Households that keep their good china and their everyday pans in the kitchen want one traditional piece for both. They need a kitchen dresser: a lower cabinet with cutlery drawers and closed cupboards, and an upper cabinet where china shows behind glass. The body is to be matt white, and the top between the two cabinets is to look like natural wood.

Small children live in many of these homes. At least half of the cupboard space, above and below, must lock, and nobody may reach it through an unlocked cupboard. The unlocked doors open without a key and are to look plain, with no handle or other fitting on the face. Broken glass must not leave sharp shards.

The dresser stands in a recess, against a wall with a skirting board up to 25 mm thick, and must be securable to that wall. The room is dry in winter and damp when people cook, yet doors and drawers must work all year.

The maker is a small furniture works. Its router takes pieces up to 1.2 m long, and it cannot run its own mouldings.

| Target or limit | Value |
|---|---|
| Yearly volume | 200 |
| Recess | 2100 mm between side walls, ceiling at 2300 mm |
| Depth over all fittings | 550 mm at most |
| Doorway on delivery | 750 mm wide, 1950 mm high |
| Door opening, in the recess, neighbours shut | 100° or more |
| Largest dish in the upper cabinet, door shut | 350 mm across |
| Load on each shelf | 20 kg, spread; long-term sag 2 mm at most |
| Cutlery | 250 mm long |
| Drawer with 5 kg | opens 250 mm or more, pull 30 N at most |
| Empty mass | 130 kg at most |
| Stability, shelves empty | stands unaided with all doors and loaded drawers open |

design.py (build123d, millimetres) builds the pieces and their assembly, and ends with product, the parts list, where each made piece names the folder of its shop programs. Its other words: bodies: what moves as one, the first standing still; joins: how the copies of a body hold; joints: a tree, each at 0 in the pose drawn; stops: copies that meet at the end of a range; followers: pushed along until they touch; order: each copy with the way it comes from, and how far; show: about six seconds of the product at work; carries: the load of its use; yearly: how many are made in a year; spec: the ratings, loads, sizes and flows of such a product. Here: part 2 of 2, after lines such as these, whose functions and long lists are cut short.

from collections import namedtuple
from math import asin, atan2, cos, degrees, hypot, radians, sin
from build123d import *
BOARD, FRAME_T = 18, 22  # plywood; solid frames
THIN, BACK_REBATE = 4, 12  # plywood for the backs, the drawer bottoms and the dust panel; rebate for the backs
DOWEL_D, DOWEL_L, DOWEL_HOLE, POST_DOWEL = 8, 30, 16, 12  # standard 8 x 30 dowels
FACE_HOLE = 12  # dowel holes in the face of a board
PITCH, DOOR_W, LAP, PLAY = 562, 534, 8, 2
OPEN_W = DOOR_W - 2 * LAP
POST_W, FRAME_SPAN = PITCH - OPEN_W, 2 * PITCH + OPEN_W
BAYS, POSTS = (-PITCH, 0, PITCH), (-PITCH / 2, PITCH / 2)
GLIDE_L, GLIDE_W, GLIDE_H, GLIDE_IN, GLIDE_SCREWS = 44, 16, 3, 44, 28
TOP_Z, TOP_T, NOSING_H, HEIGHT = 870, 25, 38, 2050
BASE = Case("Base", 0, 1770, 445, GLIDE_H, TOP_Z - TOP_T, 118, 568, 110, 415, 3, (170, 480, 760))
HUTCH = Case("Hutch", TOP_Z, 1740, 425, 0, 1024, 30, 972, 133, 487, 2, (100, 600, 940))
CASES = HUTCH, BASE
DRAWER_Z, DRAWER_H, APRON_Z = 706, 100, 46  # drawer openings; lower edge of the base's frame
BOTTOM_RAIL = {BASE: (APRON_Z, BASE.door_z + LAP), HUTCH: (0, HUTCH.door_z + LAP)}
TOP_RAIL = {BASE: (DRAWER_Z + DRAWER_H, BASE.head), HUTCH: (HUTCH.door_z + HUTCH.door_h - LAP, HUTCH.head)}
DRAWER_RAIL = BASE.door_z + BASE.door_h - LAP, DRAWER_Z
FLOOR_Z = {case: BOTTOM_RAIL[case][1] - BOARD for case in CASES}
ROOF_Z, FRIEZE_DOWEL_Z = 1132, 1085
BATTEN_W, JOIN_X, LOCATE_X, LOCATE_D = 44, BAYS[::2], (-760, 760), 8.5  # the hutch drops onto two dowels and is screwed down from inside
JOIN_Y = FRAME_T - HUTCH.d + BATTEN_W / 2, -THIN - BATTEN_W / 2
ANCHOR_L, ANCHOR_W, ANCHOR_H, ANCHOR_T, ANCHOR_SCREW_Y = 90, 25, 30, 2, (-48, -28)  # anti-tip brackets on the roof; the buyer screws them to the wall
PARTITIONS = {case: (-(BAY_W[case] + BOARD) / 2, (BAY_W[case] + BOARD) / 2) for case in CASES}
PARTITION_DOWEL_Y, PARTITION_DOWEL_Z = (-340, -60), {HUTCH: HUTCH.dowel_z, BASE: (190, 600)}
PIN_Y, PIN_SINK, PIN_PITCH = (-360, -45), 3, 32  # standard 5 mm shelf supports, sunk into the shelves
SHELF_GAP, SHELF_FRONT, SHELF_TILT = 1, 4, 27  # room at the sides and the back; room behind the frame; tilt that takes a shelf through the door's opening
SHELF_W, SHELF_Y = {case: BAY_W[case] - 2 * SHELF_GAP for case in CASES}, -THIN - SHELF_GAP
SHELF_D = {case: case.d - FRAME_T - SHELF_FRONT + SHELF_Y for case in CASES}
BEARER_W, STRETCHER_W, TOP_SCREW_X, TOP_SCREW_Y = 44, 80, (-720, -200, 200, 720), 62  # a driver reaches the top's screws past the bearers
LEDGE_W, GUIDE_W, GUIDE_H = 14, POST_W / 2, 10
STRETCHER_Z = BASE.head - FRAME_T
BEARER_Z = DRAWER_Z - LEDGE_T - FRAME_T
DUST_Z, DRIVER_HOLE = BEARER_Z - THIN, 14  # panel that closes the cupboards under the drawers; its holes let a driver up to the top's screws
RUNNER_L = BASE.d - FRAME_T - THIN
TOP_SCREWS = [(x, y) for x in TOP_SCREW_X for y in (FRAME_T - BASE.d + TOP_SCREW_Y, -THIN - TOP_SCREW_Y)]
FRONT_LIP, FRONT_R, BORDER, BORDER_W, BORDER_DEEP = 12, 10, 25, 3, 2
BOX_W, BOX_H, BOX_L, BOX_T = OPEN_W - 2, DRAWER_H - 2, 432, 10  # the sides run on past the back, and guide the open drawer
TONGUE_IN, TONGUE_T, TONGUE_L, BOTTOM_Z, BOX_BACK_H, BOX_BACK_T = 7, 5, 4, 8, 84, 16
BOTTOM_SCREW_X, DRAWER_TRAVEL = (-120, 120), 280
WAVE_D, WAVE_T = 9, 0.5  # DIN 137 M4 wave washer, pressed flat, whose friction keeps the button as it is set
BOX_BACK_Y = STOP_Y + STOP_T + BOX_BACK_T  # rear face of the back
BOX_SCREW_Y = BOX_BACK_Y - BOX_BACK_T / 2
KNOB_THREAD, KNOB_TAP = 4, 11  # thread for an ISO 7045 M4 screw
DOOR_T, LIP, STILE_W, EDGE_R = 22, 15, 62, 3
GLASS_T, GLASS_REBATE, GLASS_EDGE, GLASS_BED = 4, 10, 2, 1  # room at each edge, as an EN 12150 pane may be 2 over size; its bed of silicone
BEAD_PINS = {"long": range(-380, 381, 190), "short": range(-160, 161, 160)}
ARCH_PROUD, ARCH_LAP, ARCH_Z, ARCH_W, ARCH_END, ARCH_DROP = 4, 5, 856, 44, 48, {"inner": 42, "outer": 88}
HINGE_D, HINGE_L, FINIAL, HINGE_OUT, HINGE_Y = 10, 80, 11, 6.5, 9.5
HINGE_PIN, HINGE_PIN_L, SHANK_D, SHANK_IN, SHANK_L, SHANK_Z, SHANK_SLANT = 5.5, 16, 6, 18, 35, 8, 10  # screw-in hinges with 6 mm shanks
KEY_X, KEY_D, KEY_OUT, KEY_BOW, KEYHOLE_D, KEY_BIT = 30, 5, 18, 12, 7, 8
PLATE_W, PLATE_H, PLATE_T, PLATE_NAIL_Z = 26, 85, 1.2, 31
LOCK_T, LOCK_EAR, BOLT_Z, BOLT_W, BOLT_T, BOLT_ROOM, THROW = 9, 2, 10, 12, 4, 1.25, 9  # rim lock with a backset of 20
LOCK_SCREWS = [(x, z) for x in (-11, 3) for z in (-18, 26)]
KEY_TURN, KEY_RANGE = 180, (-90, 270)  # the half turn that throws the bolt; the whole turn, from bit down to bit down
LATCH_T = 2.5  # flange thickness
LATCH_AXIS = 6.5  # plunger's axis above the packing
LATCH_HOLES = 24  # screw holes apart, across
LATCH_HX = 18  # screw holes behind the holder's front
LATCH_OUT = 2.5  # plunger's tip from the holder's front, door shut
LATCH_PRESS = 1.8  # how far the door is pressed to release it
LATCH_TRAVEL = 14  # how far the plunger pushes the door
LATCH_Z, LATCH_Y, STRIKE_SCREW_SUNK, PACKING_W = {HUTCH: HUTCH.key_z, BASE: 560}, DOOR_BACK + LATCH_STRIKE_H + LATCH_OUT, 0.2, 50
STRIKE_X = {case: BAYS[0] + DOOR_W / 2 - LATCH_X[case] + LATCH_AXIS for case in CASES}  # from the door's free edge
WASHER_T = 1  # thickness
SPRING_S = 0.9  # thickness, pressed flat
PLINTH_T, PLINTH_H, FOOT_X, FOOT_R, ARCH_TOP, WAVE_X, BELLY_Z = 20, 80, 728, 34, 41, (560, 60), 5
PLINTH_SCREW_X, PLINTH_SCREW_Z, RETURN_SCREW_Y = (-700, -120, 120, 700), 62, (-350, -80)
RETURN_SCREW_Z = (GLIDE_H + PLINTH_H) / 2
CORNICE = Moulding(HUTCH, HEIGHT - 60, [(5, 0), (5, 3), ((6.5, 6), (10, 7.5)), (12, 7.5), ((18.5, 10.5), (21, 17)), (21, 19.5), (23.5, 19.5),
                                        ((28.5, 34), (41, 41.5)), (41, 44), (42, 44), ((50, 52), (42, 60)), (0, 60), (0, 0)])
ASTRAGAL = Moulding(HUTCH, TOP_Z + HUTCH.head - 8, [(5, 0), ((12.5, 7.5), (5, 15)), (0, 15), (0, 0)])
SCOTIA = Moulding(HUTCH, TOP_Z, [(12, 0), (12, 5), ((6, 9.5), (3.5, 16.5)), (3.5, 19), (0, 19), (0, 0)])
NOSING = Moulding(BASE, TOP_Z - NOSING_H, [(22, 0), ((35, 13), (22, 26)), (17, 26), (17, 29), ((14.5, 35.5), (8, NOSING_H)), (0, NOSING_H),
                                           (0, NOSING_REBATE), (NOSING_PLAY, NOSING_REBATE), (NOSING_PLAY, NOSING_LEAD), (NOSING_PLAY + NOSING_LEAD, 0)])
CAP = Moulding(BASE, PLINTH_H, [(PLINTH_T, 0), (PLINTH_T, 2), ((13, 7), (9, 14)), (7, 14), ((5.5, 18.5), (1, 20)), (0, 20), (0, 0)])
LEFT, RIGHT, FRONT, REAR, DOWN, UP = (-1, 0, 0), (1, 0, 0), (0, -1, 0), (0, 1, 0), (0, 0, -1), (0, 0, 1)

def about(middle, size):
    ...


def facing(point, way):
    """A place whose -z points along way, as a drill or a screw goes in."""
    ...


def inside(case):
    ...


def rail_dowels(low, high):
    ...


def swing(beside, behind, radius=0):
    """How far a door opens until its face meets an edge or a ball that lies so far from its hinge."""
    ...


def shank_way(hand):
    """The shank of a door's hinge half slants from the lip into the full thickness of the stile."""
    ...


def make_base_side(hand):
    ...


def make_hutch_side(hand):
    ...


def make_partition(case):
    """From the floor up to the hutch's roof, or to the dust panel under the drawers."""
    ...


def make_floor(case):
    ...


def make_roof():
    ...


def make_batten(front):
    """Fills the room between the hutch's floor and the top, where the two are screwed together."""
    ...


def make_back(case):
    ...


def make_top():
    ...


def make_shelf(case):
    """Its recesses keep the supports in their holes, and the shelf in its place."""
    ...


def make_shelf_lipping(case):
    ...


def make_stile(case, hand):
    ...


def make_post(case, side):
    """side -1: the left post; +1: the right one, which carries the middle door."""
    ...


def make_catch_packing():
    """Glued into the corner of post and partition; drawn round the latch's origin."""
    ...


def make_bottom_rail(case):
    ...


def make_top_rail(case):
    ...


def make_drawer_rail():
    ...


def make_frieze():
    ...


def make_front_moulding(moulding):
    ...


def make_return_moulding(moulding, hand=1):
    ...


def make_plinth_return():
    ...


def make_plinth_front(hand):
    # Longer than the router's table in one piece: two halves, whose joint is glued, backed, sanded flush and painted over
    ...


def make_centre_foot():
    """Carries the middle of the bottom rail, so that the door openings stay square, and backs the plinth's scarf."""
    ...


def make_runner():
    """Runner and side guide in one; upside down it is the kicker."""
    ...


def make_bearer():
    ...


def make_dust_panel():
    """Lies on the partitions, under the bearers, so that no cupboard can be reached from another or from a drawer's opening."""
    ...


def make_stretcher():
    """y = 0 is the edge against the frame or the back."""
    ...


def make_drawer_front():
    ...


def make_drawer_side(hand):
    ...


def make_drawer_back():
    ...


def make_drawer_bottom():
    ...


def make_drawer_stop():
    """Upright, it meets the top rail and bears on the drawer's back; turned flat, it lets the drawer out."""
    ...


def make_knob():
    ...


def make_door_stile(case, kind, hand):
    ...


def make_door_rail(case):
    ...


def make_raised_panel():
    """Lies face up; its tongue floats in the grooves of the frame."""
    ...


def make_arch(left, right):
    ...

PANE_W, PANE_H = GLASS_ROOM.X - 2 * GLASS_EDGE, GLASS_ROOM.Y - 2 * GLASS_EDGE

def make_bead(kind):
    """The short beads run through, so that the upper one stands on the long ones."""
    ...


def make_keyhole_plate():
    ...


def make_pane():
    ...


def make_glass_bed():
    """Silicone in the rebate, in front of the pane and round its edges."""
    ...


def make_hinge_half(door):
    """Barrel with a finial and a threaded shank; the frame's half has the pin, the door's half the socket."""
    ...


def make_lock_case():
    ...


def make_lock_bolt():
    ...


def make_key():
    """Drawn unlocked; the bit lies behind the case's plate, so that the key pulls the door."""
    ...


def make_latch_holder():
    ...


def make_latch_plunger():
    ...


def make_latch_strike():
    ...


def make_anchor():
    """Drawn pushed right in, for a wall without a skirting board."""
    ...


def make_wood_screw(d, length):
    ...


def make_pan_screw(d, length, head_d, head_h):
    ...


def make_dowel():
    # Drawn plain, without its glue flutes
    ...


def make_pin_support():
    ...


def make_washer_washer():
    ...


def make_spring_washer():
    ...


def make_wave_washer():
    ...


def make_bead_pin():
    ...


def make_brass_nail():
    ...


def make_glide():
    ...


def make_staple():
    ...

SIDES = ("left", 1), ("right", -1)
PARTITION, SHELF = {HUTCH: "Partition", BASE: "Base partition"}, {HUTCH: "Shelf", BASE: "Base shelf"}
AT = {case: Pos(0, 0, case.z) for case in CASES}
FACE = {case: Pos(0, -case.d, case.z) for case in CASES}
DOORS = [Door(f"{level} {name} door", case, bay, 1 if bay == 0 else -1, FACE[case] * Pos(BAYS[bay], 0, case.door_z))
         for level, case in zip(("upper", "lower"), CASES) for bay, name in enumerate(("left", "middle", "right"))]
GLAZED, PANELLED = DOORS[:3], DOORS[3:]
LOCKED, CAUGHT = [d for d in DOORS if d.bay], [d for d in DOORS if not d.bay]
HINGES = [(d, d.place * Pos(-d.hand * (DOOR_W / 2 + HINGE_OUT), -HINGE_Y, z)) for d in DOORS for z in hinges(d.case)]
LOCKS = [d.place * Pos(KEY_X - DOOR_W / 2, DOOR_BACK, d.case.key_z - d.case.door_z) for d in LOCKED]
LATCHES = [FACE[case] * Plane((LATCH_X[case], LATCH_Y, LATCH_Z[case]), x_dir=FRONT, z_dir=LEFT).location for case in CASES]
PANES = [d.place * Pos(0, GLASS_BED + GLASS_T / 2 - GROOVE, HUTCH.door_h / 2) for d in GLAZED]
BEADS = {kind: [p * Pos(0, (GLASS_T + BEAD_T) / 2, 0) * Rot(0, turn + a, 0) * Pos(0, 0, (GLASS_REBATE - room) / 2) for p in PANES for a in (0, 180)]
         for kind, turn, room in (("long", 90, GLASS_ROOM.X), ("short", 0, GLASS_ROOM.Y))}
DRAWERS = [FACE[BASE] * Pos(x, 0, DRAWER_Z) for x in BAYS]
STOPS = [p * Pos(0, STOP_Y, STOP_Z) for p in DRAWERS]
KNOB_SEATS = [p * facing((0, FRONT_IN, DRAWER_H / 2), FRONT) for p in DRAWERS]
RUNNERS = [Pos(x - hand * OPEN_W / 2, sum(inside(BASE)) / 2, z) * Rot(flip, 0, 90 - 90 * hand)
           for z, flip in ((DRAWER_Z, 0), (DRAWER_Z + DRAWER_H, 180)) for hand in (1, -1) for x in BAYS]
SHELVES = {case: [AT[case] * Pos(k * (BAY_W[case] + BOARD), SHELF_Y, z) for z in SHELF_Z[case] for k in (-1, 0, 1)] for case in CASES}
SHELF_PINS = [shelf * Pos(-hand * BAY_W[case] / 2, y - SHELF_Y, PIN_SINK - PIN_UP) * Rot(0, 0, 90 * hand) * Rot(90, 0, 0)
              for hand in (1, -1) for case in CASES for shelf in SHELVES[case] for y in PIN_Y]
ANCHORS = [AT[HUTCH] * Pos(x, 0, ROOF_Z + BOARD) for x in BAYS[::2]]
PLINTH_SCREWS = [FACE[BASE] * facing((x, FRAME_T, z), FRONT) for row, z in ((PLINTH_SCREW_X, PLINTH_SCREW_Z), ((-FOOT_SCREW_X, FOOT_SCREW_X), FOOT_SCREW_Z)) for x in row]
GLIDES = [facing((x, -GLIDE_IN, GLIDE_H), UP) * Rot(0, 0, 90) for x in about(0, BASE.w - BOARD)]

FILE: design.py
GLIDES += [FACE[BASE] * facing((x, y, GLIDE_H), UP) for x, y in [(x, -PLINTH_T / 2) for x in about(0, BASE.w - 2 * GLIDE_IN)] + [(0, FRAME_T / 2)]]

def staples(case):
    """Through a back: into the sides, the partitions, the floor, and the roof or the rear stretcher."""
    top, partition = (ROOF_Z, ROOF_Z) if case is HUTCH else (STRETCHER_Z, BEARER_Z)
    rows = [(x, 80, top) for x in about(0, case.w - 2 * BOARD + BACK_REBATE)] + [(x, FLOOR_Z[case] + 60, partition) for x in PARTITIONS[case]]
    return ([AT[case] * facing((x, 0, z), FRONT) for x, low, high in rows for z in range(low, high, 240)]
            + [AT[case] * facing((x, 0, z + BOARD / 2), FRONT) * Rot(0, 0, 90) for x in BAYS for z in (FLOOR_Z[case], top)])


def front_of(moulding):
    return Pos(0, -moulding.case.d, moulding.z)


def side_of(moulding, hand):
    return Pos(-hand * moulding.case.w / 2, 0, moulding.z) * Rot(0, 0, -90 * hand)


def dowel_joints():
    """Each dowel: the copy that takes it first, the copy that goes on after, its middle, and the way that copy comes from."""
    for case in CASES:
        n, y, back = case.name, FRAME_T / 2 - case.d, FRAME_T - case.d
        floor = "Base board-1" if case is BASE else "Hutch floor-1"
        rails = [(f"{n} bottom rail-1", BOTTOM_RAIL[case]), (f"{n} top rail-1", TOP_RAIL[case])]
        for k, (side, hand) in enumerate(SIDES):
            post, stile, out, edge = f"{n} post {side}-1", f"{n} stile {side}-1", (-hand, 0, 0), -hand * (case.w - BOARD) / 2
            joints = [(post, rail, (POSTS[k] + s * POST_DOWEL, y, z[end]), way) for (rail, z), end, way in zip(rails, (1, 0), (DOWN, UP)) for s in (-1, 1)]
            joints += [(rail, stile, (-hand * FRAME_SPAN / 2, y, z), out)
                       for rail, span in rails + [(f"Drawer rail-{2 * k + 1}", DRAWER_RAIL)] * (case is BASE) for z in rail_dowels(*span)]
            joints += [(f"{n} side {side}-1", stile, (edge, back, z), FRONT) for z in case.dowel_z]
            joints += [(floor, rails[0][0], (POSTS[k], back, FLOOR_Z[case] + BOARD / 2), FRONT)]
            partition, x, sunk = f"{PARTITION[case]}-{k + 1}", PARTITIONS[case][k], DOWEL_HOLE - FACE_HOLE
            joints += [(partition, post, (x, back, z), FRONT) for z in PARTITION_DOWEL_Z[case]]
            joints += [(floor, partition, (x, at, FLOOR_Z[case] + BOARD + sunk), UP) for at in PARTITION_DOWEL_Y]
            if case is BASE:
                z, = rail_dowels(*DRAWER_RAIL)
                joints += [("Drawer rail-2", post, (-hand * OPEN_W / 2, y, z), out), (post, f"Drawer rail-{2 * k + 1}", (-hand * (OPEN_W / 2 + POST_W), y, z), out)]
            else:
                joints += [(first, "Frieze-1", (at, back, FRIEZE_DOWEL_Z), FRONT) for first, at in ((partition, x), (f"Hutch side {side}-1", edge))]
                joints += [(partition, "Roof-1", (x, at, ROOF_Z - sunk), UP) for at in PARTITION_DOWEL_Y]
            yield from ((first, second, AT[case] * facing(at, way), way) for first, second, at, way in joints)


DOWELS = {f"Dowel-{k + 1}": joint for k, joint in enumerate(dowel_joints())}


def each(piece, places):
    return [place * piece for place in places]


def door_stiles(case, kind, hand, doors):
    return each(make_door_stile(case, kind, hand), [d.place * Pos(-hand * DOOR_W / 2, 0, 0) for d in doors])


def door_rails(case, doors):
    return each(make_door_rail(case), [d.place * end for d in doors for end in (Pos(), Pos(0, 0, case.door_h) * Rot(0, 180, 0))])


if __name__ == "__main__":
    screw16, pan16 = make_wood_screw(3, 16), make_pan_screw(3.5, 16, 6.6, 2.9)
    assembly = Compound(children=[
        Pos(-BASE.w / 2, 0, 0) * make_base_side(1),  # Base side left
        Pos(BASE.w / 2, 0, 0) * make_base_side(-1),  # Base side right
        Pos(0, 0, FLOOR_Z[BASE]) * make_floor(BASE),  # Base board
        *each(make_partition(BASE), [Pos(x, 0, 0) for x in PARTITIONS[BASE]]),  # Base partition
        make_back(BASE),  # Base back
        FACE[BASE] * Pos(-BASE.w / 2, 0, 0) * make_stile(BASE, 1),  # Base stile left
        FACE[BASE] * Pos(BASE.w / 2, 0, 0) * make_stile(BASE, -1),  # Base stile right
        FACE[BASE] * Pos(POSTS[0], 0, 0) * make_post(BASE, -1),  # Base post left
        FACE[BASE] * Pos(POSTS[1], 0, 0) * make_post(BASE, 1),  # Base post right
        FACE[BASE] * Pos(0, 0, APRON_Z) * make_bottom_rail(BASE),  # Base bottom rail
        FACE[BASE] * Pos(0, 0, TOP_RAIL[BASE][0]) * make_top_rail(BASE),  # Base top rail
        *each(make_drawer_rail(), [FACE[BASE] * Pos(x, 0, DRAWER_RAIL[0]) for x in BAYS]),  # Drawer rail
        *each(make_bearer(), [Pos(0, y, BEARER_Z) for y in (FRAME_T - BASE.d, -THIN - BEARER_W)]),  # Bearer
        Pos(0, 0, DUST_Z) * make_dust_panel(),  # Dust panel
        *each(make_stretcher(), [Pos(0, y, STRETCHER_Z) * Rot(0, 0, a) for y, a in zip(inside(BASE), (0, 180))]),  # Stretcher
        *each(make_runner(), RUNNERS),  # Runner
        FACE[BASE] * make_plinth_front(1),  # Plinth front left
        FACE[BASE] * make_plinth_front(-1),  # Plinth front right
        FACE[BASE] * make_centre_foot(),  # Centre foot
        *each(make_plinth_return(), [Pos(0, 0, RETURN_SCREW_Z) * Rot(0, a, 0) * Pos(-BASE.w / 2, 0, 0) * Rot(0, 0, -90) for a in (0, 180)]),  # Plinth return
        front_of(CAP) * make_front_moulding(CAP),  # Plinth cap front
        side_of(CAP, 1) * make_return_moulding(CAP, 1),  # Plinth cap left
        side_of(CAP, -1) * make_return_moulding(CAP, -1),  # Plinth cap right
        Pos(0, 0, BASE.head) * make_top(),  # Top
        front_of(NOSING) * make_front_moulding(NOSING),  # Top nosing front
        side_of(NOSING, 1) * make_return_moulding(NOSING, 1),  # Top nosing left
        side_of(NOSING, -1) * make_return_moulding(NOSING, -1),  # Top nosing right
        AT[HUTCH] * Pos(-HUTCH.w / 2, 0, 0) * make_hutch_side(1),  # Hutch side left
        AT[HUTCH] * Pos(HUTCH.w / 2, 0, 0) * make_hutch_side(-1),  # Hutch side right
        *each(make_partition(HUTCH), [AT[HUTCH] * Pos(x, 0, 0) for x in PARTITIONS[HUTCH]]),  # Partition
        AT[HUTCH] * Pos(0, 0, FLOOR_Z[HUTCH]) * make_floor(HUTCH),  # Hutch floor
        AT[HUTCH] * Pos(0, 0, ROOF_Z) * make_roof(),  # Roof
        AT[HUTCH] * Pos(0, JOIN_Y[0], 0) * make_batten(True),  # Hutch front batten
        AT[HUTCH] * Pos(0, JOIN_Y[1], 0) * make_batten(False),  # Hutch rear rail
        AT[HUTCH] * make_back(HUTCH),  # Hutch back
        FACE[HUTCH] * Pos(-HUTCH.w / 2, 0, 0) * make_stile(HUTCH, 1),  # Hutch stile left
        FACE[HUTCH] * Pos(HUTCH.w / 2, 0, 0) * make_stile(HUTCH, -1),  # Hutch stile right
        FACE[HUTCH] * Pos(POSTS[0], 0, 0) * make_post(HUTCH, -1),  # Hutch post left
        FACE[HUTCH] * Pos(POSTS[1], 0, 0) * make_post(HUTCH, 1),  # Hutch post right
        FACE[HUTCH] * make_bottom_rail(HUTCH),  # Hutch bottom rail
        FACE[HUTCH] * Pos(0, 0, TOP_RAIL[HUTCH][0]) * make_top_rail(HUTCH),  # Hutch top rail
        FACE[HUTCH] * Pos(0, 0, HUTCH.head) * make_frieze(),  # Frieze

        front_of(CORNICE) * make_front_moulding(CORNICE),  # Cornice front
        side_of(CORNICE, 1) * make_return_moulding(CORNICE, 1),  # Cornice left
        side_of(CORNICE, -1) * make_return_moulding(CORNICE, -1),  # Cornice right
        front_of(ASTRAGAL) * make_front_moulding(ASTRAGAL),  # Astragal front
        side_of(ASTRAGAL, 1) * make_return_moulding(ASTRAGAL, 1),  # Astragal left
        side_of(ASTRAGAL, -1) * make_return_moulding(ASTRAGAL, -1),  # Astragal right
        front_of(SCOTIA) * make_front_moulding(SCOTIA),  # Scotia front
        side_of(SCOTIA, 1) * make_return_moulding(SCOTIA, 1),  # Scotia left
        side_of(SCOTIA, -1) * make_return_moulding(SCOTIA, -1),  # Scotia right
        *each(make_shelf(HUTCH), SHELVES[HUTCH]),  # Shelf
        *each(make_shelf_lipping(HUTCH), [p * Pos(0, -SHELF_D[HUTCH], 0) for p in SHELVES[HUTCH]]),  # Shelf lipping
        *each(make_shelf(BASE), SHELVES[BASE]),  # Base shelf
        *each(make_shelf_lipping(BASE), [p * Pos(0, -SHELF_D[BASE], 0) for p in SHELVES[BASE]]),  # Base shelf lipping
        *each(make_drawer_front(), DRAWERS),  # Drawer front
        *each(make_drawer_side(1), [p * Pos(-BOX_W / 2, 0, 0) for p in DRAWERS]),  # Drawer side left
        *each(make_drawer_side(-1), [p * Pos(BOX_W / 2, 0, 0) for p in DRAWERS]),  # Drawer side right

        *each(make_drawer_back(), [p * Pos(0, BOX_BACK_Y, 0) for p in DRAWERS]),  # Drawer back
        *each(make_drawer_bottom(), [p * Pos(0, 0, BOTTOM_Z) for p in DRAWERS]),  # Drawer bottom
        *each(make_drawer_stop(), STOPS),  # Drawer stop
        *each(make_knob(), [p * facing((0, -FRONT_LIP, DRAWER_H / 2), REAR) for p in DRAWERS]),  # Knob
        *door_stiles(HUTCH, "hinge", 1, GLAZED[:1]),  # Upper hinge stile left
        *door_stiles(HUTCH, "catch", -1, GLAZED[:1]),  # Upper catch stile
        *door_stiles(HUTCH, "lock", 1, GLAZED[1:]),  # Upper lock stile
        *door_stiles(HUTCH, "hinge", -1, GLAZED[1:]),  # Upper hinge stile right
        *door_rails(HUTCH, GLAZED),  # Upper door rail
        GLAZED[0].place * Pos(0, -LIP, ARCH_Z) * make_arch("outer", "inner"),  # Arched bar left
        GLAZED[1].place * Pos(0, -LIP, ARCH_Z) * make_arch("inner", "inner"),  # Arched bar middle
        GLAZED[2].place * Pos(0, -LIP, ARCH_Z) * make_arch("inner", "outer"),  # Arched bar right
        *each(make_bead("long"), BEADS["long"]),  # Long bead
        *each(make_bead("short"), BEADS["short"]),  # Short bead
        *door_stiles(BASE, "hinge", 1, PANELLED[:1]),  # Lower hinge stile left
        *door_stiles(BASE, "catch", -1, PANELLED[:1]),  # Lower catch stile
        *door_stiles(BASE, "lock", 1, PANELLED[1:]),  # Lower lock stile
        *door_stiles(BASE, "hinge", -1, PANELLED[1:]),  # Lower hinge stile right
        *door_rails(BASE, PANELLED),  # Lower door rail
        *each(make_raised_panel(), [d.place * Pos(0, 0, BASE.door_h / 2) * Rot(90, 0, 0) for d in PANELLED]),  # Raised panel
        *each(make_keyhole_plate(), [p * Pos(0, -DOOR_T, 0) * Rot(90, 0, 0) for p in LOCKS]),  # Keyhole plate
        *each(make_catch_packing(), LATCHES),  # Catch packing
        *each(make_pane(), PANES),  # Pane
        *each(make_glass_bed(), PANES),  # Glass bed
        *each(make_hinge_half(False), [p * Rot(0, 0, 90) * Rot(180, 0, 0) for d, p in HINGES]),  # Hinge pin half
        *each(make_hinge_half(True), [p * Rot(0, 0, 90 - (90 - SHANK_SLANT) * d.hand) for d, p in HINGES]),  # Hinge socket half
        *each(make_lock_case(), LOCKS),  # Lock case
        *each(make_lock_bolt(), LOCKS),  # Lock bolt
        *each(make_key(), LOCKS),  # Key
        *each(make_latch_holder(), LATCHES),  # Latch holder
        *each(make_latch_plunger(), LATCHES),  # Latch plunger
        *each(make_latch_strike(), LATCHES),  # Latch strike
        *each(make_anchor(), ANCHORS),  # Wall bracket
        *each(make_pin_support(), SHELF_PINS),  # Shelf pin
        *each(make_dowel(), [place for _, _, place, _ in DOWELS.values()]),  # Dowel
        *each(make_dowel(), [Pos(x, JOIN_Y[0], TOP_Z) for x in LOCATE_X]),  # Locating dowel
        *each(make_staple(), staples(HUTCH) + staples(BASE)),  # Staple
        *each(make_glide(), GLIDES),  # Glide
        *each(make_bead_pin(), [p * Pos(x, 0, GLASS_REBATE / 2) for kind in BEADS for p in BEADS[kind] for x in BEAD_PINS[kind]]),  # Bead pin
        *each(make_brass_nail(), [p * facing((0, -DOOR_T - PLATE_T, z), REAR) for p in LOCKS for z in (-PLATE_NAIL_Z, PLATE_NAIL_Z)]),  # Brass nail
        *each(make_washer_washer(), KNOB_SEATS),  # Knob washer
        *each(make_spring_washer(), [p * Pos(0, 0, WASHER_T) for p in KNOB_SEATS]),  # Knob lock washer
        *each(make_pan_screw(KNOB_THREAD, 35, 8, 3.1), [p * Pos(0, 0, WASHER_T + SPRING_S) for p in KNOB_SEATS]),  # Knob screw
        *each(screw16, [p * facing((x, LOCK_EAR, z), FRONT) for p in LOCKS for x, z in LOCK_SCREWS]),  # Lock screw
        *each(pan16, [p * Pos(-LATCH_HX, y, LATCH_T) for p in LATCHES for y in about(0, LATCH_HOLES)]),  # Catch screw
        *each(make_wood_screw(2.5, 12), [p * facing((LATCH_OUT + STRIKE_SCREW_SUNK, 0, LATCH_AXIS), RIGHT) for p in LATCHES]),  # Strike screw
        *each(screw16, [p * facing((x, BOX_SCREW_Y, BOTTOM_Z), UP) for p in DRAWERS for x in BOTTOM_SCREW_X]),  # Bottom screw
        *each(screw16, [p * Pos(x, 0, GLIDE_H - 0.5) for p in GLIDES for x in about(0, GLIDE_SCREWS)]),  # Glide screw
        *each(make_wave_washer(), [p * facing((0, 0, 0), REAR) for p in STOPS]),  # Stop washer
        *each(make_pan_screw(4.2, 25, 8, 3.5), [p * facing((0, -WAVE_T, 0), REAR) for p in STOPS]),  # Stop screw
        *each(make_wood_screw(4, 60), [AT[HUTCH] * Pos(x, y, FLOOR_Z[HUTCH] + BOARD) for x in JOIN_X for y in JOIN_Y]),  # Joining screw
        *each(pan16, [p * Pos(0, y, ANCHOR_T) for p in ANCHORS for y in ANCHOR_SCREW_Y]),  # Bracket screw
        *each(make_wood_screw(3.5, 35), PLINTH_SCREWS),  # Plinth screw
        *each(make_wood_screw(3.5, 30), [facing((way[0] * (BASE.w / 2 - BOARD), y, RETURN_SCREW_Z), way) for way in (LEFT, RIGHT) for y in RETURN_SCREW_Y]),  # Return screw
        *each(make_wood_screw(3.5, 45), [p * Pos(-GUIDE_W / 2, y, GUIDE_H) for p in RUNNERS for y in about(0, RUNNER_L - BEARER_W)]),  # Runner screw
        *each(make_wood_screw(4, 40), [facing((x, y, STRETCHER_Z), UP) for x, y in TOP_SCREWS]),  # Top screw
    ])


# ---- The product

def copies(name, count=1, batch=0):
    """The names of one batch of a piece's copies."""
    return [f"{name}-{batch * count + k + 1}" for k in range(count)]


def put(names, way=None, travel=60, **how):
    step = {"put": [names] if isinstance(names, str) else names, **how}
    return step | {"from": way, "travel": travel} if way else step


def dowelled(copy, way):
    """The dowels go in, then the copy goes onto them."""
    return [put([name for name, (_, second, _, w) in DOWELS.items() if second == copy and w == way], way, 30), put(copy, way)]


def glue(first, *others):
    return [[first, other, "glue"] for other in others]


def trim(name):
    return [put(f"{name} front-1", FRONT), put(f"{name} left-1", LEFT), put(f"{name} right-1", RIGHT)]


def trim_joins(name, front, left, right):
    return glue(f"{name} front-1", *front, f"{name} left-1", f"{name} right-1") + glue(f"{name} left-1", left) + glue(f"{name} right-1", right)


def members(steps):
    return [name for step in steps for name in step["put"]]


def frame(case):
    """A front frame is glued up aside, then goes onto the dowels in its case."""
    n = case.name
    if case is BASE:
        steps = [put("Drawer rail-2"), *dowelled("Base post left-1", LEFT), *dowelled("Base post right-1", RIGHT), *dowelled("Drawer rail-1", LEFT), *dowelled("Drawer rail-3", RIGHT)]
    else:
        steps = [put(["Hutch post left-1", "Hutch post right-1"])]
    steps += [*dowelled(f"{n} bottom rail-1", DOWN), *dowelled(f"{n} top rail-1", UP), *dowelled(f"{n} stile left-1", LEFT), *dowelled(f"{n} stile right-1", RIGHT)]
    dowels = [name for name, (_, second, _, way) in DOWELS.items() if way == FRONT and second in members(steps)]
    return {"group": f"{n} frame", "steps": steps}, [put(dowels, FRONT, 30), put(f"@{n} frame", FRONT)]


def latch_angle(case):
    """How far a left door is pressed in to work its latch."""
    return -int(1000 * degrees(LATCH_PRESS / (DOOR_W + HINGE_OUT - STRIKE_X[case]))) / 1000


OUT = 0, -BASE.d - 50, 0  # the way out through an opening in the front
PRESSED = {door.name: latch_angle(door.case) for door in CAUGHT}
bodies, joints, stops, followers = {"case": []}, [], [], []
glue_up, door_order, drawer_order, shelf_order = [], [], [], []
joins = [[name, copy, "glue"] for name, joint in DOWELS.items() for copy in joint[:2]]
joins += [[first, second, "glue"] for first, second in dict.fromkeys(joint[:2] for joint in DOWELS.values())]

for k, door in enumerate(DOORS):
    level, glazed = door.name.split()[0].title(), door.case is HUTCH
    left, right = [f"{level} {s}-{door.bay or 1}" for s in (("lock stile", "hinge stile right") if door.bay else ("hinge stile left", "catch stile"))]
    rails, sockets, axis = copies(f"{level} door rail", 2, door.bay), copies("Hinge socket half", 2, k), HINGES[2 * k][1].position
    joins += glue(left, *rails) + glue(right, *rails)
    wood = [put(left), put(rails, RIGHT)] + [put(f"Raised panel-{door.bay + 1}", RIGHT, 460)] * (not glazed) + [put(right, RIGHT)]
    steps = [put(f"@{door.name} frame")]
    if glazed:
        bar, bed, pane = f"Arched bar {door.name.split()[1]}-1", f"Glass bed-{k + 1}", f"Pane-{k + 1}"
        joins += glue(bar, left, right)
        wood += [put(bar, FRONT)]
        steps += [put(bed, in_place="poured"), put(pane, REAR), put(copies("Long bead", 2, k), REAR), put(copies("Short bead", 2, k), REAR)]
        long, short = len(BEAD_PINS["long"]), len(BEAD_PINS["short"])
        pins = copies("Bead pin", len(BEADS["long"]) * long + len(BEADS["short"]) * short)
        steps += [put(pins[first + (2 * k + n) * count:][:count], way, 30)
                  for first, count, ways in ((0, long, (RIGHT, LEFT)), (len(BEADS["long"]) * long, short, (UP, DOWN))) for n, way in enumerate(ways)]
    steps += [put(sockets, -shank_way(door.hand), SHANK_L + 5)]  # hinge halves are screwed in, and set by whole turns
    case, side, (hinged, free) = door.case, "right" if door.bay == 2 else "left", (left, right)[::door.hand]
    if door.bay == 1:  # wide open, a middle door meets its neighbour's key, and an outer one the corner of the case
        wide, meets = swing(PITCH - DOOR_W - HINGE_OUT + KEY_X, HINGE_Y - LIP - KEY_OUT, KEY_BOW / 2), f"Key-{LOCKED.index(door) + 2}"
    else:
        wide, meets = swing((case.w - FRAME_SPAN) / 2 - LAP - HINGE_OUT, HINGE_Y), f"{case.name} stile {side}-1"
    hinge = {"name": door.name, "type": "hinge", "on": "case", "moves": door.name, "at": axis, "axis": (0, 0, -door.hand),
             "range": [PRESSED.get(door.name, 0), wide], "lifts_off": True}
    stops += [{"joint": door.name, "at": wide, "between": [hinged, meets]}]
    if door.bay:
        n = LOCKED.index(door)
        key, bolt, lock, at = f"Key-{n + 1}", f"Lock bolt-{n + 1}", f"Lock case-{n + 1}", LOCKS[n].position
        steps += [put([lock, bolt], REAR), put(copies("Lock screw", 4, n), REAR, 20), put(f"Keyhole plate-{n + 1}", FRONT), put(copies("Brass nail", 2, n), FRONT, 15),
                  put(key, FRONT, turn={"at": at, "axis": REAR, "angle": 90})]
        bodies |= {f"{door.name} key": [key], f"{door.name} bolt": [bolt]}
        joints += [hinge,
                   {"name": f"{door.name} key", "type": "hinge", "on": door.name, "moves": f"{door.name} key", "at": at, "axis": FRONT,
                    "range": KEY_RANGE},  # at either end the key can be drawn out
                   {"name": f"{door.name} bolt", "type": "slide", "on": door.name, "moves": f"{door.name} bolt", "at": at, "axis": LEFT, "range": [0, THROW]}]
        stops += [{"joint": door.name, "at": 0, "between": [free, f"{case.name} post {side}-1"]}]
        followers += [{"joint": f"{door.name} bolt", "between": [bolt, key], "pushed": True}]
    else:  # a press on the door frees the plunger, which pushes it ajar; the next press latches it again
        n = CAUGHT.index(door)
        strike, plunger, latch = f"Latch strike-{n + 1}", f"Latch plunger-{n + 1}", f"{door.name} latch"
        steps += [put(strike, REAR), put(f"Strike screw-{n + 1}", REAR, 20)]
        bodies[latch] = [plunger]
        joints += [hinge | {"holds_by": [strike, plunger]},
                   {"name": latch, "type": "slide", "on": "case", "moves": latch, "at": (LATCHES[n] * Pos(0, 0, LATCH_AXIS)).position, "axis": FRONT,
                    "range": [-LATCH_PRESS, LATCH_TRAVEL]}]
        stops += [{"joint": door.name, "at": PRESSED[door.name], "between": [strike, plunger]}]
        followers += [{"joint": latch, "between": [plunger, strike], "toward": 1}]
        joins += glue(f"Catch packing-{n + 1}", f"{case.name} post left-1", f"{PARTITION[case]}-1")
    bodies[door.name] = [name for name in members(wood + steps[1:]) if not name.startswith(("Key-", "Lock bolt"))]
    glue_up += [{"group": f"{door.name} frame", "steps": wood}]
    door_order += [{"group": door.name, "steps": steps},
                   put("@" + door.name, turn={"at": axis, "axis": hinge["axis"], "angle": 90}, path=[(0, 0, HINGE_PIN_L + 1), (0, -100, 0)])]

for k, name in enumerate(("left drawer", "middle drawer", "right drawer")):
    front, back, bottom, stop, *sides = [f"Drawer {piece}-{k + 1}" for piece in ("front", "back", "bottom", "stop", "side left", "side right")]
    wood = [put(front), put(sides[0], LEFT), put(back, RIGHT), put(sides[1], RIGHT), put(bottom, REAR, BOX_L), put(copies("Bottom screw", 2, k), DOWN, 20)]
    steps = [put(f"@{name} box"), put(f"Knob-{k + 1}", FRONT), *[put(f"Knob {piece}-{k + 1}", REAR, 40) for piece in ("washer", "lock washer", "screw")],
             put(stop, FRONT), put(f"Stop washer-{k + 1}", FRONT), put(f"Stop screw-{k + 1}", FRONT, 30)]
    joins += glue(front, *sides) + glue(back, *sides) + glue(bottom, front, *sides)
    bodies |= {name: [copy for copy in members(wood + steps[1:]) if copy != stop], f"{name} stop": [stop]}
    joints += [{"name": name, "type": "slide", "on": "case", "moves": name, "at": DRAWERS[k].position, "axis": FRONT, "range": [0, DRAWER_TRAVEL]},
               {"name": f"{name} stop", "type": "hinge", "on": name, "moves": f"{name} stop", "at": STOPS[k].position, "axis": REAR, "holds_by": [f"Stop washer-{k + 1}", stop]}]
    stops += [{"joint": name, "at": 0, "between": [front, "Base top rail-1"]}, {"joint": name, "at": DRAWER_TRAVEL, "between": [stop, "Base top rail-1"]}]
    glue_up += [{"group": f"{name} box", "steps": wood}]
    drawer_order += [{"group": name, "steps": steps},
                     put("@" + name, FRONT, BOX_L + 40)]  # it goes in with its button turned flat

for side in "left", "right":
    joins += glue(f"Base side {side}-1", "Base board-1", *copies("Bearer", 2), "Dust panel-1", *copies("Stretcher", 2), "Base back-1")
    joins += glue(f"Hutch side {side}-1", "Hutch floor-1", "Roof-1", "Hutch back-1")
    joins += glue(f"Plinth front {side}-1", "Base bottom rail-1", f"Base stile {side}-1", "Centre foot-1", "Plinth cap front-1", f"Plinth return-{1 + (side == 'right')}")
joins += glue("Plinth front left-1", "Plinth front right-1") + glue("Centre foot-1", "Base bottom rail-1")
joins += glue("Plinth return-1", "Base side left-1") + glue("Plinth return-2", "Base side right-1")
joins += glue("Bearer-1", *copies("Drawer rail", 3)) + glue("Dust panel-1", *copies("Bearer", 2), *copies("Base partition", 2))
joins += glue("Stretcher-1", "Base top rail-1") + glue("Frieze-1", "Hutch top rail-1", "Roof-1") + glue("Top-1", *copies("Locating dowel", 2))
joins += glue("Base back-1", "Base board-1", "Bearer-2", "Stretcher-2", *copies("Base partition", 2))

joins += glue("Hutch floor-1", "Hutch front batten-1", "Hutch rear rail-1") + glue("Hutch front batten-1", "Hutch bottom rail-1")
joins += glue("Hutch back-1", "Hutch floor-1", "Roof-1", "Hutch rear rail-1", *copies("Partition", 2))
joins += trim_joins("Plinth cap", ["Base bottom rail-1"], "Base side left-1", "Base side right-1") + trim_joins("Top nosing", ["Top-1"], "Top-1", "Top-1")
for name, backing in ("Cornice", ["Frieze-1"]), ("Astragal", ["Frieze-1", "Hutch top rail-1"]), ("Scotia", ["Hutch bottom rail-1"]):
    joins += trim_joins(name, backing, "Hutch side left-1", "Hutch side right-1")

LOOSE_SHELVES = [(case, n, place) for case in CASES for n, place in enumerate(SHELVES[case])]
for k, (case, n, place) in enumerate(LOOSE_SHELVES):  # each goes in tilted, through its door's opening
    shelf, lipping = f"{SHELF[case]}-{n + 1}", f"{SHELF[case]} lipping-{n + 1}"
    edge, tilted = place.position + (SHELF_W[case] / 2, 0, BOARD), SHELF_W[case] * cos(radians(SHELF_TILT)) + BOARD * sin(radians(SHELF_TILT))
    joins += glue(shelf, lipping) + [[shelf, pin, "rests"] for batch in (k, k + len(LOOSE_SHELVES)) for pin in copies("Shelf pin", 2, batch)]
    glue_up += [{"group": f"shelf {k + 1}", "steps": [put(shelf), put(lipping, FRONT)]}]
    shelf_order += [put(f"@shelf {k + 1}", turn={"at": edge, "axis": REAR, "angle": SHELF_TILT},
                        path=[(0, 0, 2 * PIN_SINK), (BAYS[n % 3] - edge.X + tilted / 2, 0, 0), OUT])]

(base_frame, fit_base_frame), (hutch_frame, fit_hutch_frame) = frame(BASE), frame(HUTCH)
all_staples, hutch_staples = copies("Staple", len(staples(HUTCH) + staples(BASE))), len(staples(HUTCH))

order = [
    # All woodwork is glued up bare
    {"group": "runners", "steps": [put(copies("Bearer", 2)), put(copies("Runner", 3, 0), UP), put(copies("Runner", 3, 1), UP), put(copies("Runner screw", 12, 0), UP), put("Dust panel-1", DOWN)]},
    {"group": "kickers", "steps": [put(copies("Stretcher", 2)), put(copies("Runner", 3, 2), DOWN), put(copies("Runner", 3, 3), DOWN), put(copies("Runner screw", 12, 1), DOWN)]},
    {"group": "top", "steps": [put("Top-1"), *trim("Top nosing"), put(copies("Locating dowel", 2), UP, 30)]},
    base_frame,
    put("Base side left-1"), put("Base board-1", RIGHT), *dowelled("Base partition-1", UP), *dowelled("Base partition-2", UP),
    put("@runners", RIGHT), put("@kickers", RIGHT), put("Base side right-1", RIGHT), *fit_base_frame, put("Catch packing-2", LEFT),
    put("Plinth front left-1", FRONT), put("Plinth front right-1", FRONT), put("Plinth return-1", LEFT), put("Plinth return-2", RIGHT), put("Centre foot-1", DOWN),
    put(copies("Plinth screw", 6), REAR, 40), put(copies("Return screw", 2, 0), RIGHT, 40), put(copies("Return screw", 2, 1), LEFT, 40), *trim("Plinth cap"),
    put("Base back-1", REAR), put(all_staples[hutch_staples:], REAR, 20),
    hutch_frame,
    {"group": "hutch", "steps": [
        put("Hutch floor-1"), put(["Hutch front batten-1", "Hutch rear rail-1"], DOWN), *dowelled("Partition-1", UP), *dowelled("Partition-2", UP), *dowelled("Roof-1", UP),
        put("Hutch side left-1", LEFT), put("Hutch side right-1", RIGHT), *fit_hutch_frame, *dowelled("Frieze-1", FRONT), put("Catch packing-1", LEFT),
        *trim("Scotia"), *trim("Astragal"), *trim("Cornice"), put("Hutch back-1", REAR), put(all_staples[:hutch_staples], REAR, 20)]},
    *glue_up,
    # Cases, doors, drawer fronts and shelves are now filled, sanded, primed and lacquered, the top is varnished, and the running faces are waxed; the rest is dry fitting
    put(copies("Glide", 5), DOWN, 20), put(copies("Glide screw", 10), DOWN, 25), put("@top", UP), put(copies("Top screw", 8), path=[(0, 0, -DRAWER_H), OUT]), *drawer_order,
    put("@hutch", UP), put(copies("Joining screw", 4), UP, 70), put(copies("Wall bracket", 2), UP), put(copies("Bracket screw", 4), UP),
    put(copies("Latch holder", 2) + copies("Latch plunger", 2), LEFT), put(copies("Catch screw", 4), LEFT, 30),
    *[put(copies("Shelf pin", len(SHELF_PINS) // 2, k), path=[(100 * hand, 0, 0), OUT]) for k, (_, hand) in enumerate(SIDES)], *shelf_order,
    put(copies("Hinge pin half", 12), FRONT, 30), *door_order,
]

WHITE = "#f0eee8 paint"
MADE = {  # all plywood is poplar, of about 450 kg/m3
    ("plywood", WHITE): "Base side left, Base side right, Base board, Base partition, Base shelf, Base back, Hutch side left, Hutch side right, Partition, Hutch floor, Roof, "
                        "Hutch back, Frieze, Shelf, Catch packing, Dust panel",
    ("pine", WHITE): "Base stile left, Base stile right, Base post left, Base post right, Base bottom rail, Base top rail, Drawer rail, Plinth front left, Plinth front right, "
                     "Plinth return, Centre foot, Plinth cap front, Plinth cap left, Plinth cap right, Hutch stile left, Hutch stile right, Hutch post left, Hutch post right, "
                     "Hutch bottom rail, Hutch top rail, Cornice front, Cornice left, Cornice right, Astragal front, Astragal left, Astragal right, Scotia front, Scotia left, "
                     "Scotia right, Shelf lipping, Base shelf lipping, Drawer front, Upper hinge stile left, Upper catch stile, Upper lock stile, Upper hinge stile right, "
                     "Upper door rail, Arched bar left, Arched bar middle, Arched bar right, Long bead, Short bead, Lower hinge stile left, Lower catch stile, Lower lock stile, "
                     "Lower hinge stile right, Lower door rail",
    ("MDF", WHITE): "Raised panel",  # for a dry room
    ("pine", "pine"): "Bearer, Stretcher, Hutch front batten, Hutch rear rail, Drawer back",
    ("pine", "waxed pine"): "Drawer side left, Drawer side right",
    ("beech", "waxed beech"): "Runner",
    ("beech", "beech"): "Top nosing front, Top nosing left, Top nosing right, Drawer stop",
    ("plywood", "beech"): "Top, Drawer bottom",  # faced with beech veneer
    ("brass C360", "brass"): "Knob",
    ("brass C260", "brass"): "Keyhole plate",
}
HINGE = {"bought": "screw-in lift-off barrel hinge 10 x 80 with finials, 6 mm shanks", "material": "mild steel", "finish": "brass", "grams": 28}
LOCK = {"bought": "cupboard rim lock 56 x 35, backset 20, one lever, with key", "material": "mild steel", "finish": "brass"}
LATCH = {"bought": "screw-on magnetic push latch 54 x 34, 14 mm travel"}  # it holds with 10 N
DOWEL = {"bought": "wood dowel 8 x 30, beech, fluted", "material": "beech", "finish": "beech", "grams": 1}
pieces = {name: {"folder": name.lower().replace(" ", "_"), "material": material, "finish": finish} for (material, finish), names in MADE.items() for name in names.split(", ")}
pieces["Knob"]["threads"] = [{"male": False, "d": KNOB_THREAD, "pitch": 0.7, "from": [0, 0, 0], "to": [0, 0, KNOB_TAP]}]
pieces |= {
    "Pane": {"bought": f"toughened glass {PANE_W:g} x {PANE_H:g} x {GLASS_T}", "material": "glass", "finish": "clear", "grams": 3680},
    "Glass bed": {"bought": "clear glazing silicone, from the cartridge", "material": "silicone", "finish": "clear", "grams": 48},
    "Hinge pin half": HINGE | {"threads": [{"male": True, "d": SHANK_D, "pitch": -2, "from": [HINGE_OUT, 0, SHANK_Z], "to": [HINGE_Y + SHANK_IN, 0, SHANK_Z]}]},
    "Hinge socket half": HINGE | {"threads": [{"male": True, "d": SHANK_D, "pitch": -2, "from": [HINGE_OUT, 0, SHANK_Z], "to": [SHANK_L, 0, SHANK_Z]}]},
    "Lock case": LOCK | {"grams": 45}, "Lock bolt": LOCK | {"grams": 10}, "Key": LOCK | {"material": "brass", "grams": 15},
    "Latch holder": LATCH | {"material": "abs", "finish": "white plastic", "grams": 7.9},
    "Latch plunger": LATCH | {"material": "pom", "finish": "white plastic", "grams": 2.1},
    "Latch strike": LATCH | {"material": "zinc steel", "finish": "zinc steel", "grams": 1.3},
    "Wall bracket": {"bought": "slotted angle bracket 90 x 30 x 25 x 2", "material": "mild steel", "finish": "zinc steel", "grams": 43},
    "Shelf pin": {"bought": "shelf support with plate, 5 mm pin, 10 x 12, 15 kg", "material": "zamak", "finish": "nickel", "grams": 4.7},
    "Knob washer": {"bought": "large or penny washer ISO7093 M4, 12 x 1, zinc steel", "material": "mild steel", "finish": "zinc steel", "grams": 0.77},
    "Knob lock washer": {"bought": "spring lock washer M4, DIN 127 B, 4.1 x 7.6 x 0.9", "material": "zinc steel", "finish": "zinc steel", "grams": 0.19},
    "Dowel": DOWEL, "Locating dowel": DOWEL,
    "Staple": {"bought": "staple 80/14, crown 12.8 x leg 14", "material": "zinc steel", "finish": "zinc steel", "grams": 0.2},
    "Glide": {"bought": "nylon plinth glide 44 x 16 x 3, two screw holes", "material": "PA6", "finish": "white plastic", "grams": 2.2},
    "Bead pin": {"bought": "nail 1.4 x 25, lost head 2.1, steel", "material": "mild steel wire", "finish": "bright steel", "grams": 0.3},
    "Brass nail": {"bought": "brass nail 1.2 x 10, round head 2.4", "material": "brass", "finish": "brass", "grams": 0.1},
    "Knob screw": {"bought": "ISO7045 M4x35"}, "Strike screw": {"bought": "WOOD 2.5x12"}, "Stop washer": {"bought": "DIN137 M4"},
    "Stop screw": {"bought": "TAPPING 4.2x25"}, "Joining screw": {"bought": "WOOD 4x60"}, "Return screw": {"bought": "WOOD 3.5x30"},
    "Runner screw": {"bought": "WOOD 3.5x45"}, "Top screw": {"bought": "WOOD 4x40"}, "Plinth screw": {"bought": "WOOD 3.5x35"},
    **{f"{use} screw": {"bought": "WOOD 3x16"} for use in ("Lock", "Bottom", "Glide")},
    **{f"{use} screw": {"bought": "TAPPING 3.5x16"} for use in ("Catch", "Bracket")},
}
KEYS = [f"{door.name} key" for door in LOCKED]
SHOWN = {door.name: angle for door, angle in zip(DOORS, (110, 60, 110, 110, 60, 110))}

product = {
    "name": "Kitchen dresser with glazed hutch",
    "yearly": 200,
    "pieces": pieces, "bodies": bodies, "joins": joins, "joints": joints, "stops": stops, "followers": followers, "order": order,
    "carries": [{"on": copies(name, count), "newtons": count * newtons}  # 1 kg on each square decimetre of shelf, and 5 kg in a drawer
                for name, count, newtons in (("Shelf", 6, 220), ("Hutch floor", 1, 660), ("Base shelf", 3, 230), ("Base board", 1, 690), ("Drawer bottom", 3, 50))],
    "show": [{"move": PRESSED, "seconds": 0.3}, {"move": SHOWN, "seconds": 1.5},
             {"move": {"left drawer": 150, "middle drawer": DRAWER_TRAVEL, "right drawer": 150}, "seconds": 1},
             {"move": dict.fromkeys(("left drawer", "middle drawer", "right drawer"), 0), "seconds": 0.9},
             {"move": dict.fromkeys(SHOWN, 0) | PRESSED, "seconds": 1.3},
             {"move": dict.fromkeys(PRESSED, 0) | dict.fromkeys(KEYS, KEY_TURN), "seconds": 0.7}, {"move": dict.fromkeys(KEYS, 0), "seconds": 0.6}],
    "spec": {"size": [1840, 480, HEIGHT], "work": [{"drive": KEYS[0], "by": "finger", "out": f"{LOCKED[0].name} bolt", "travel": THROW}]},
}
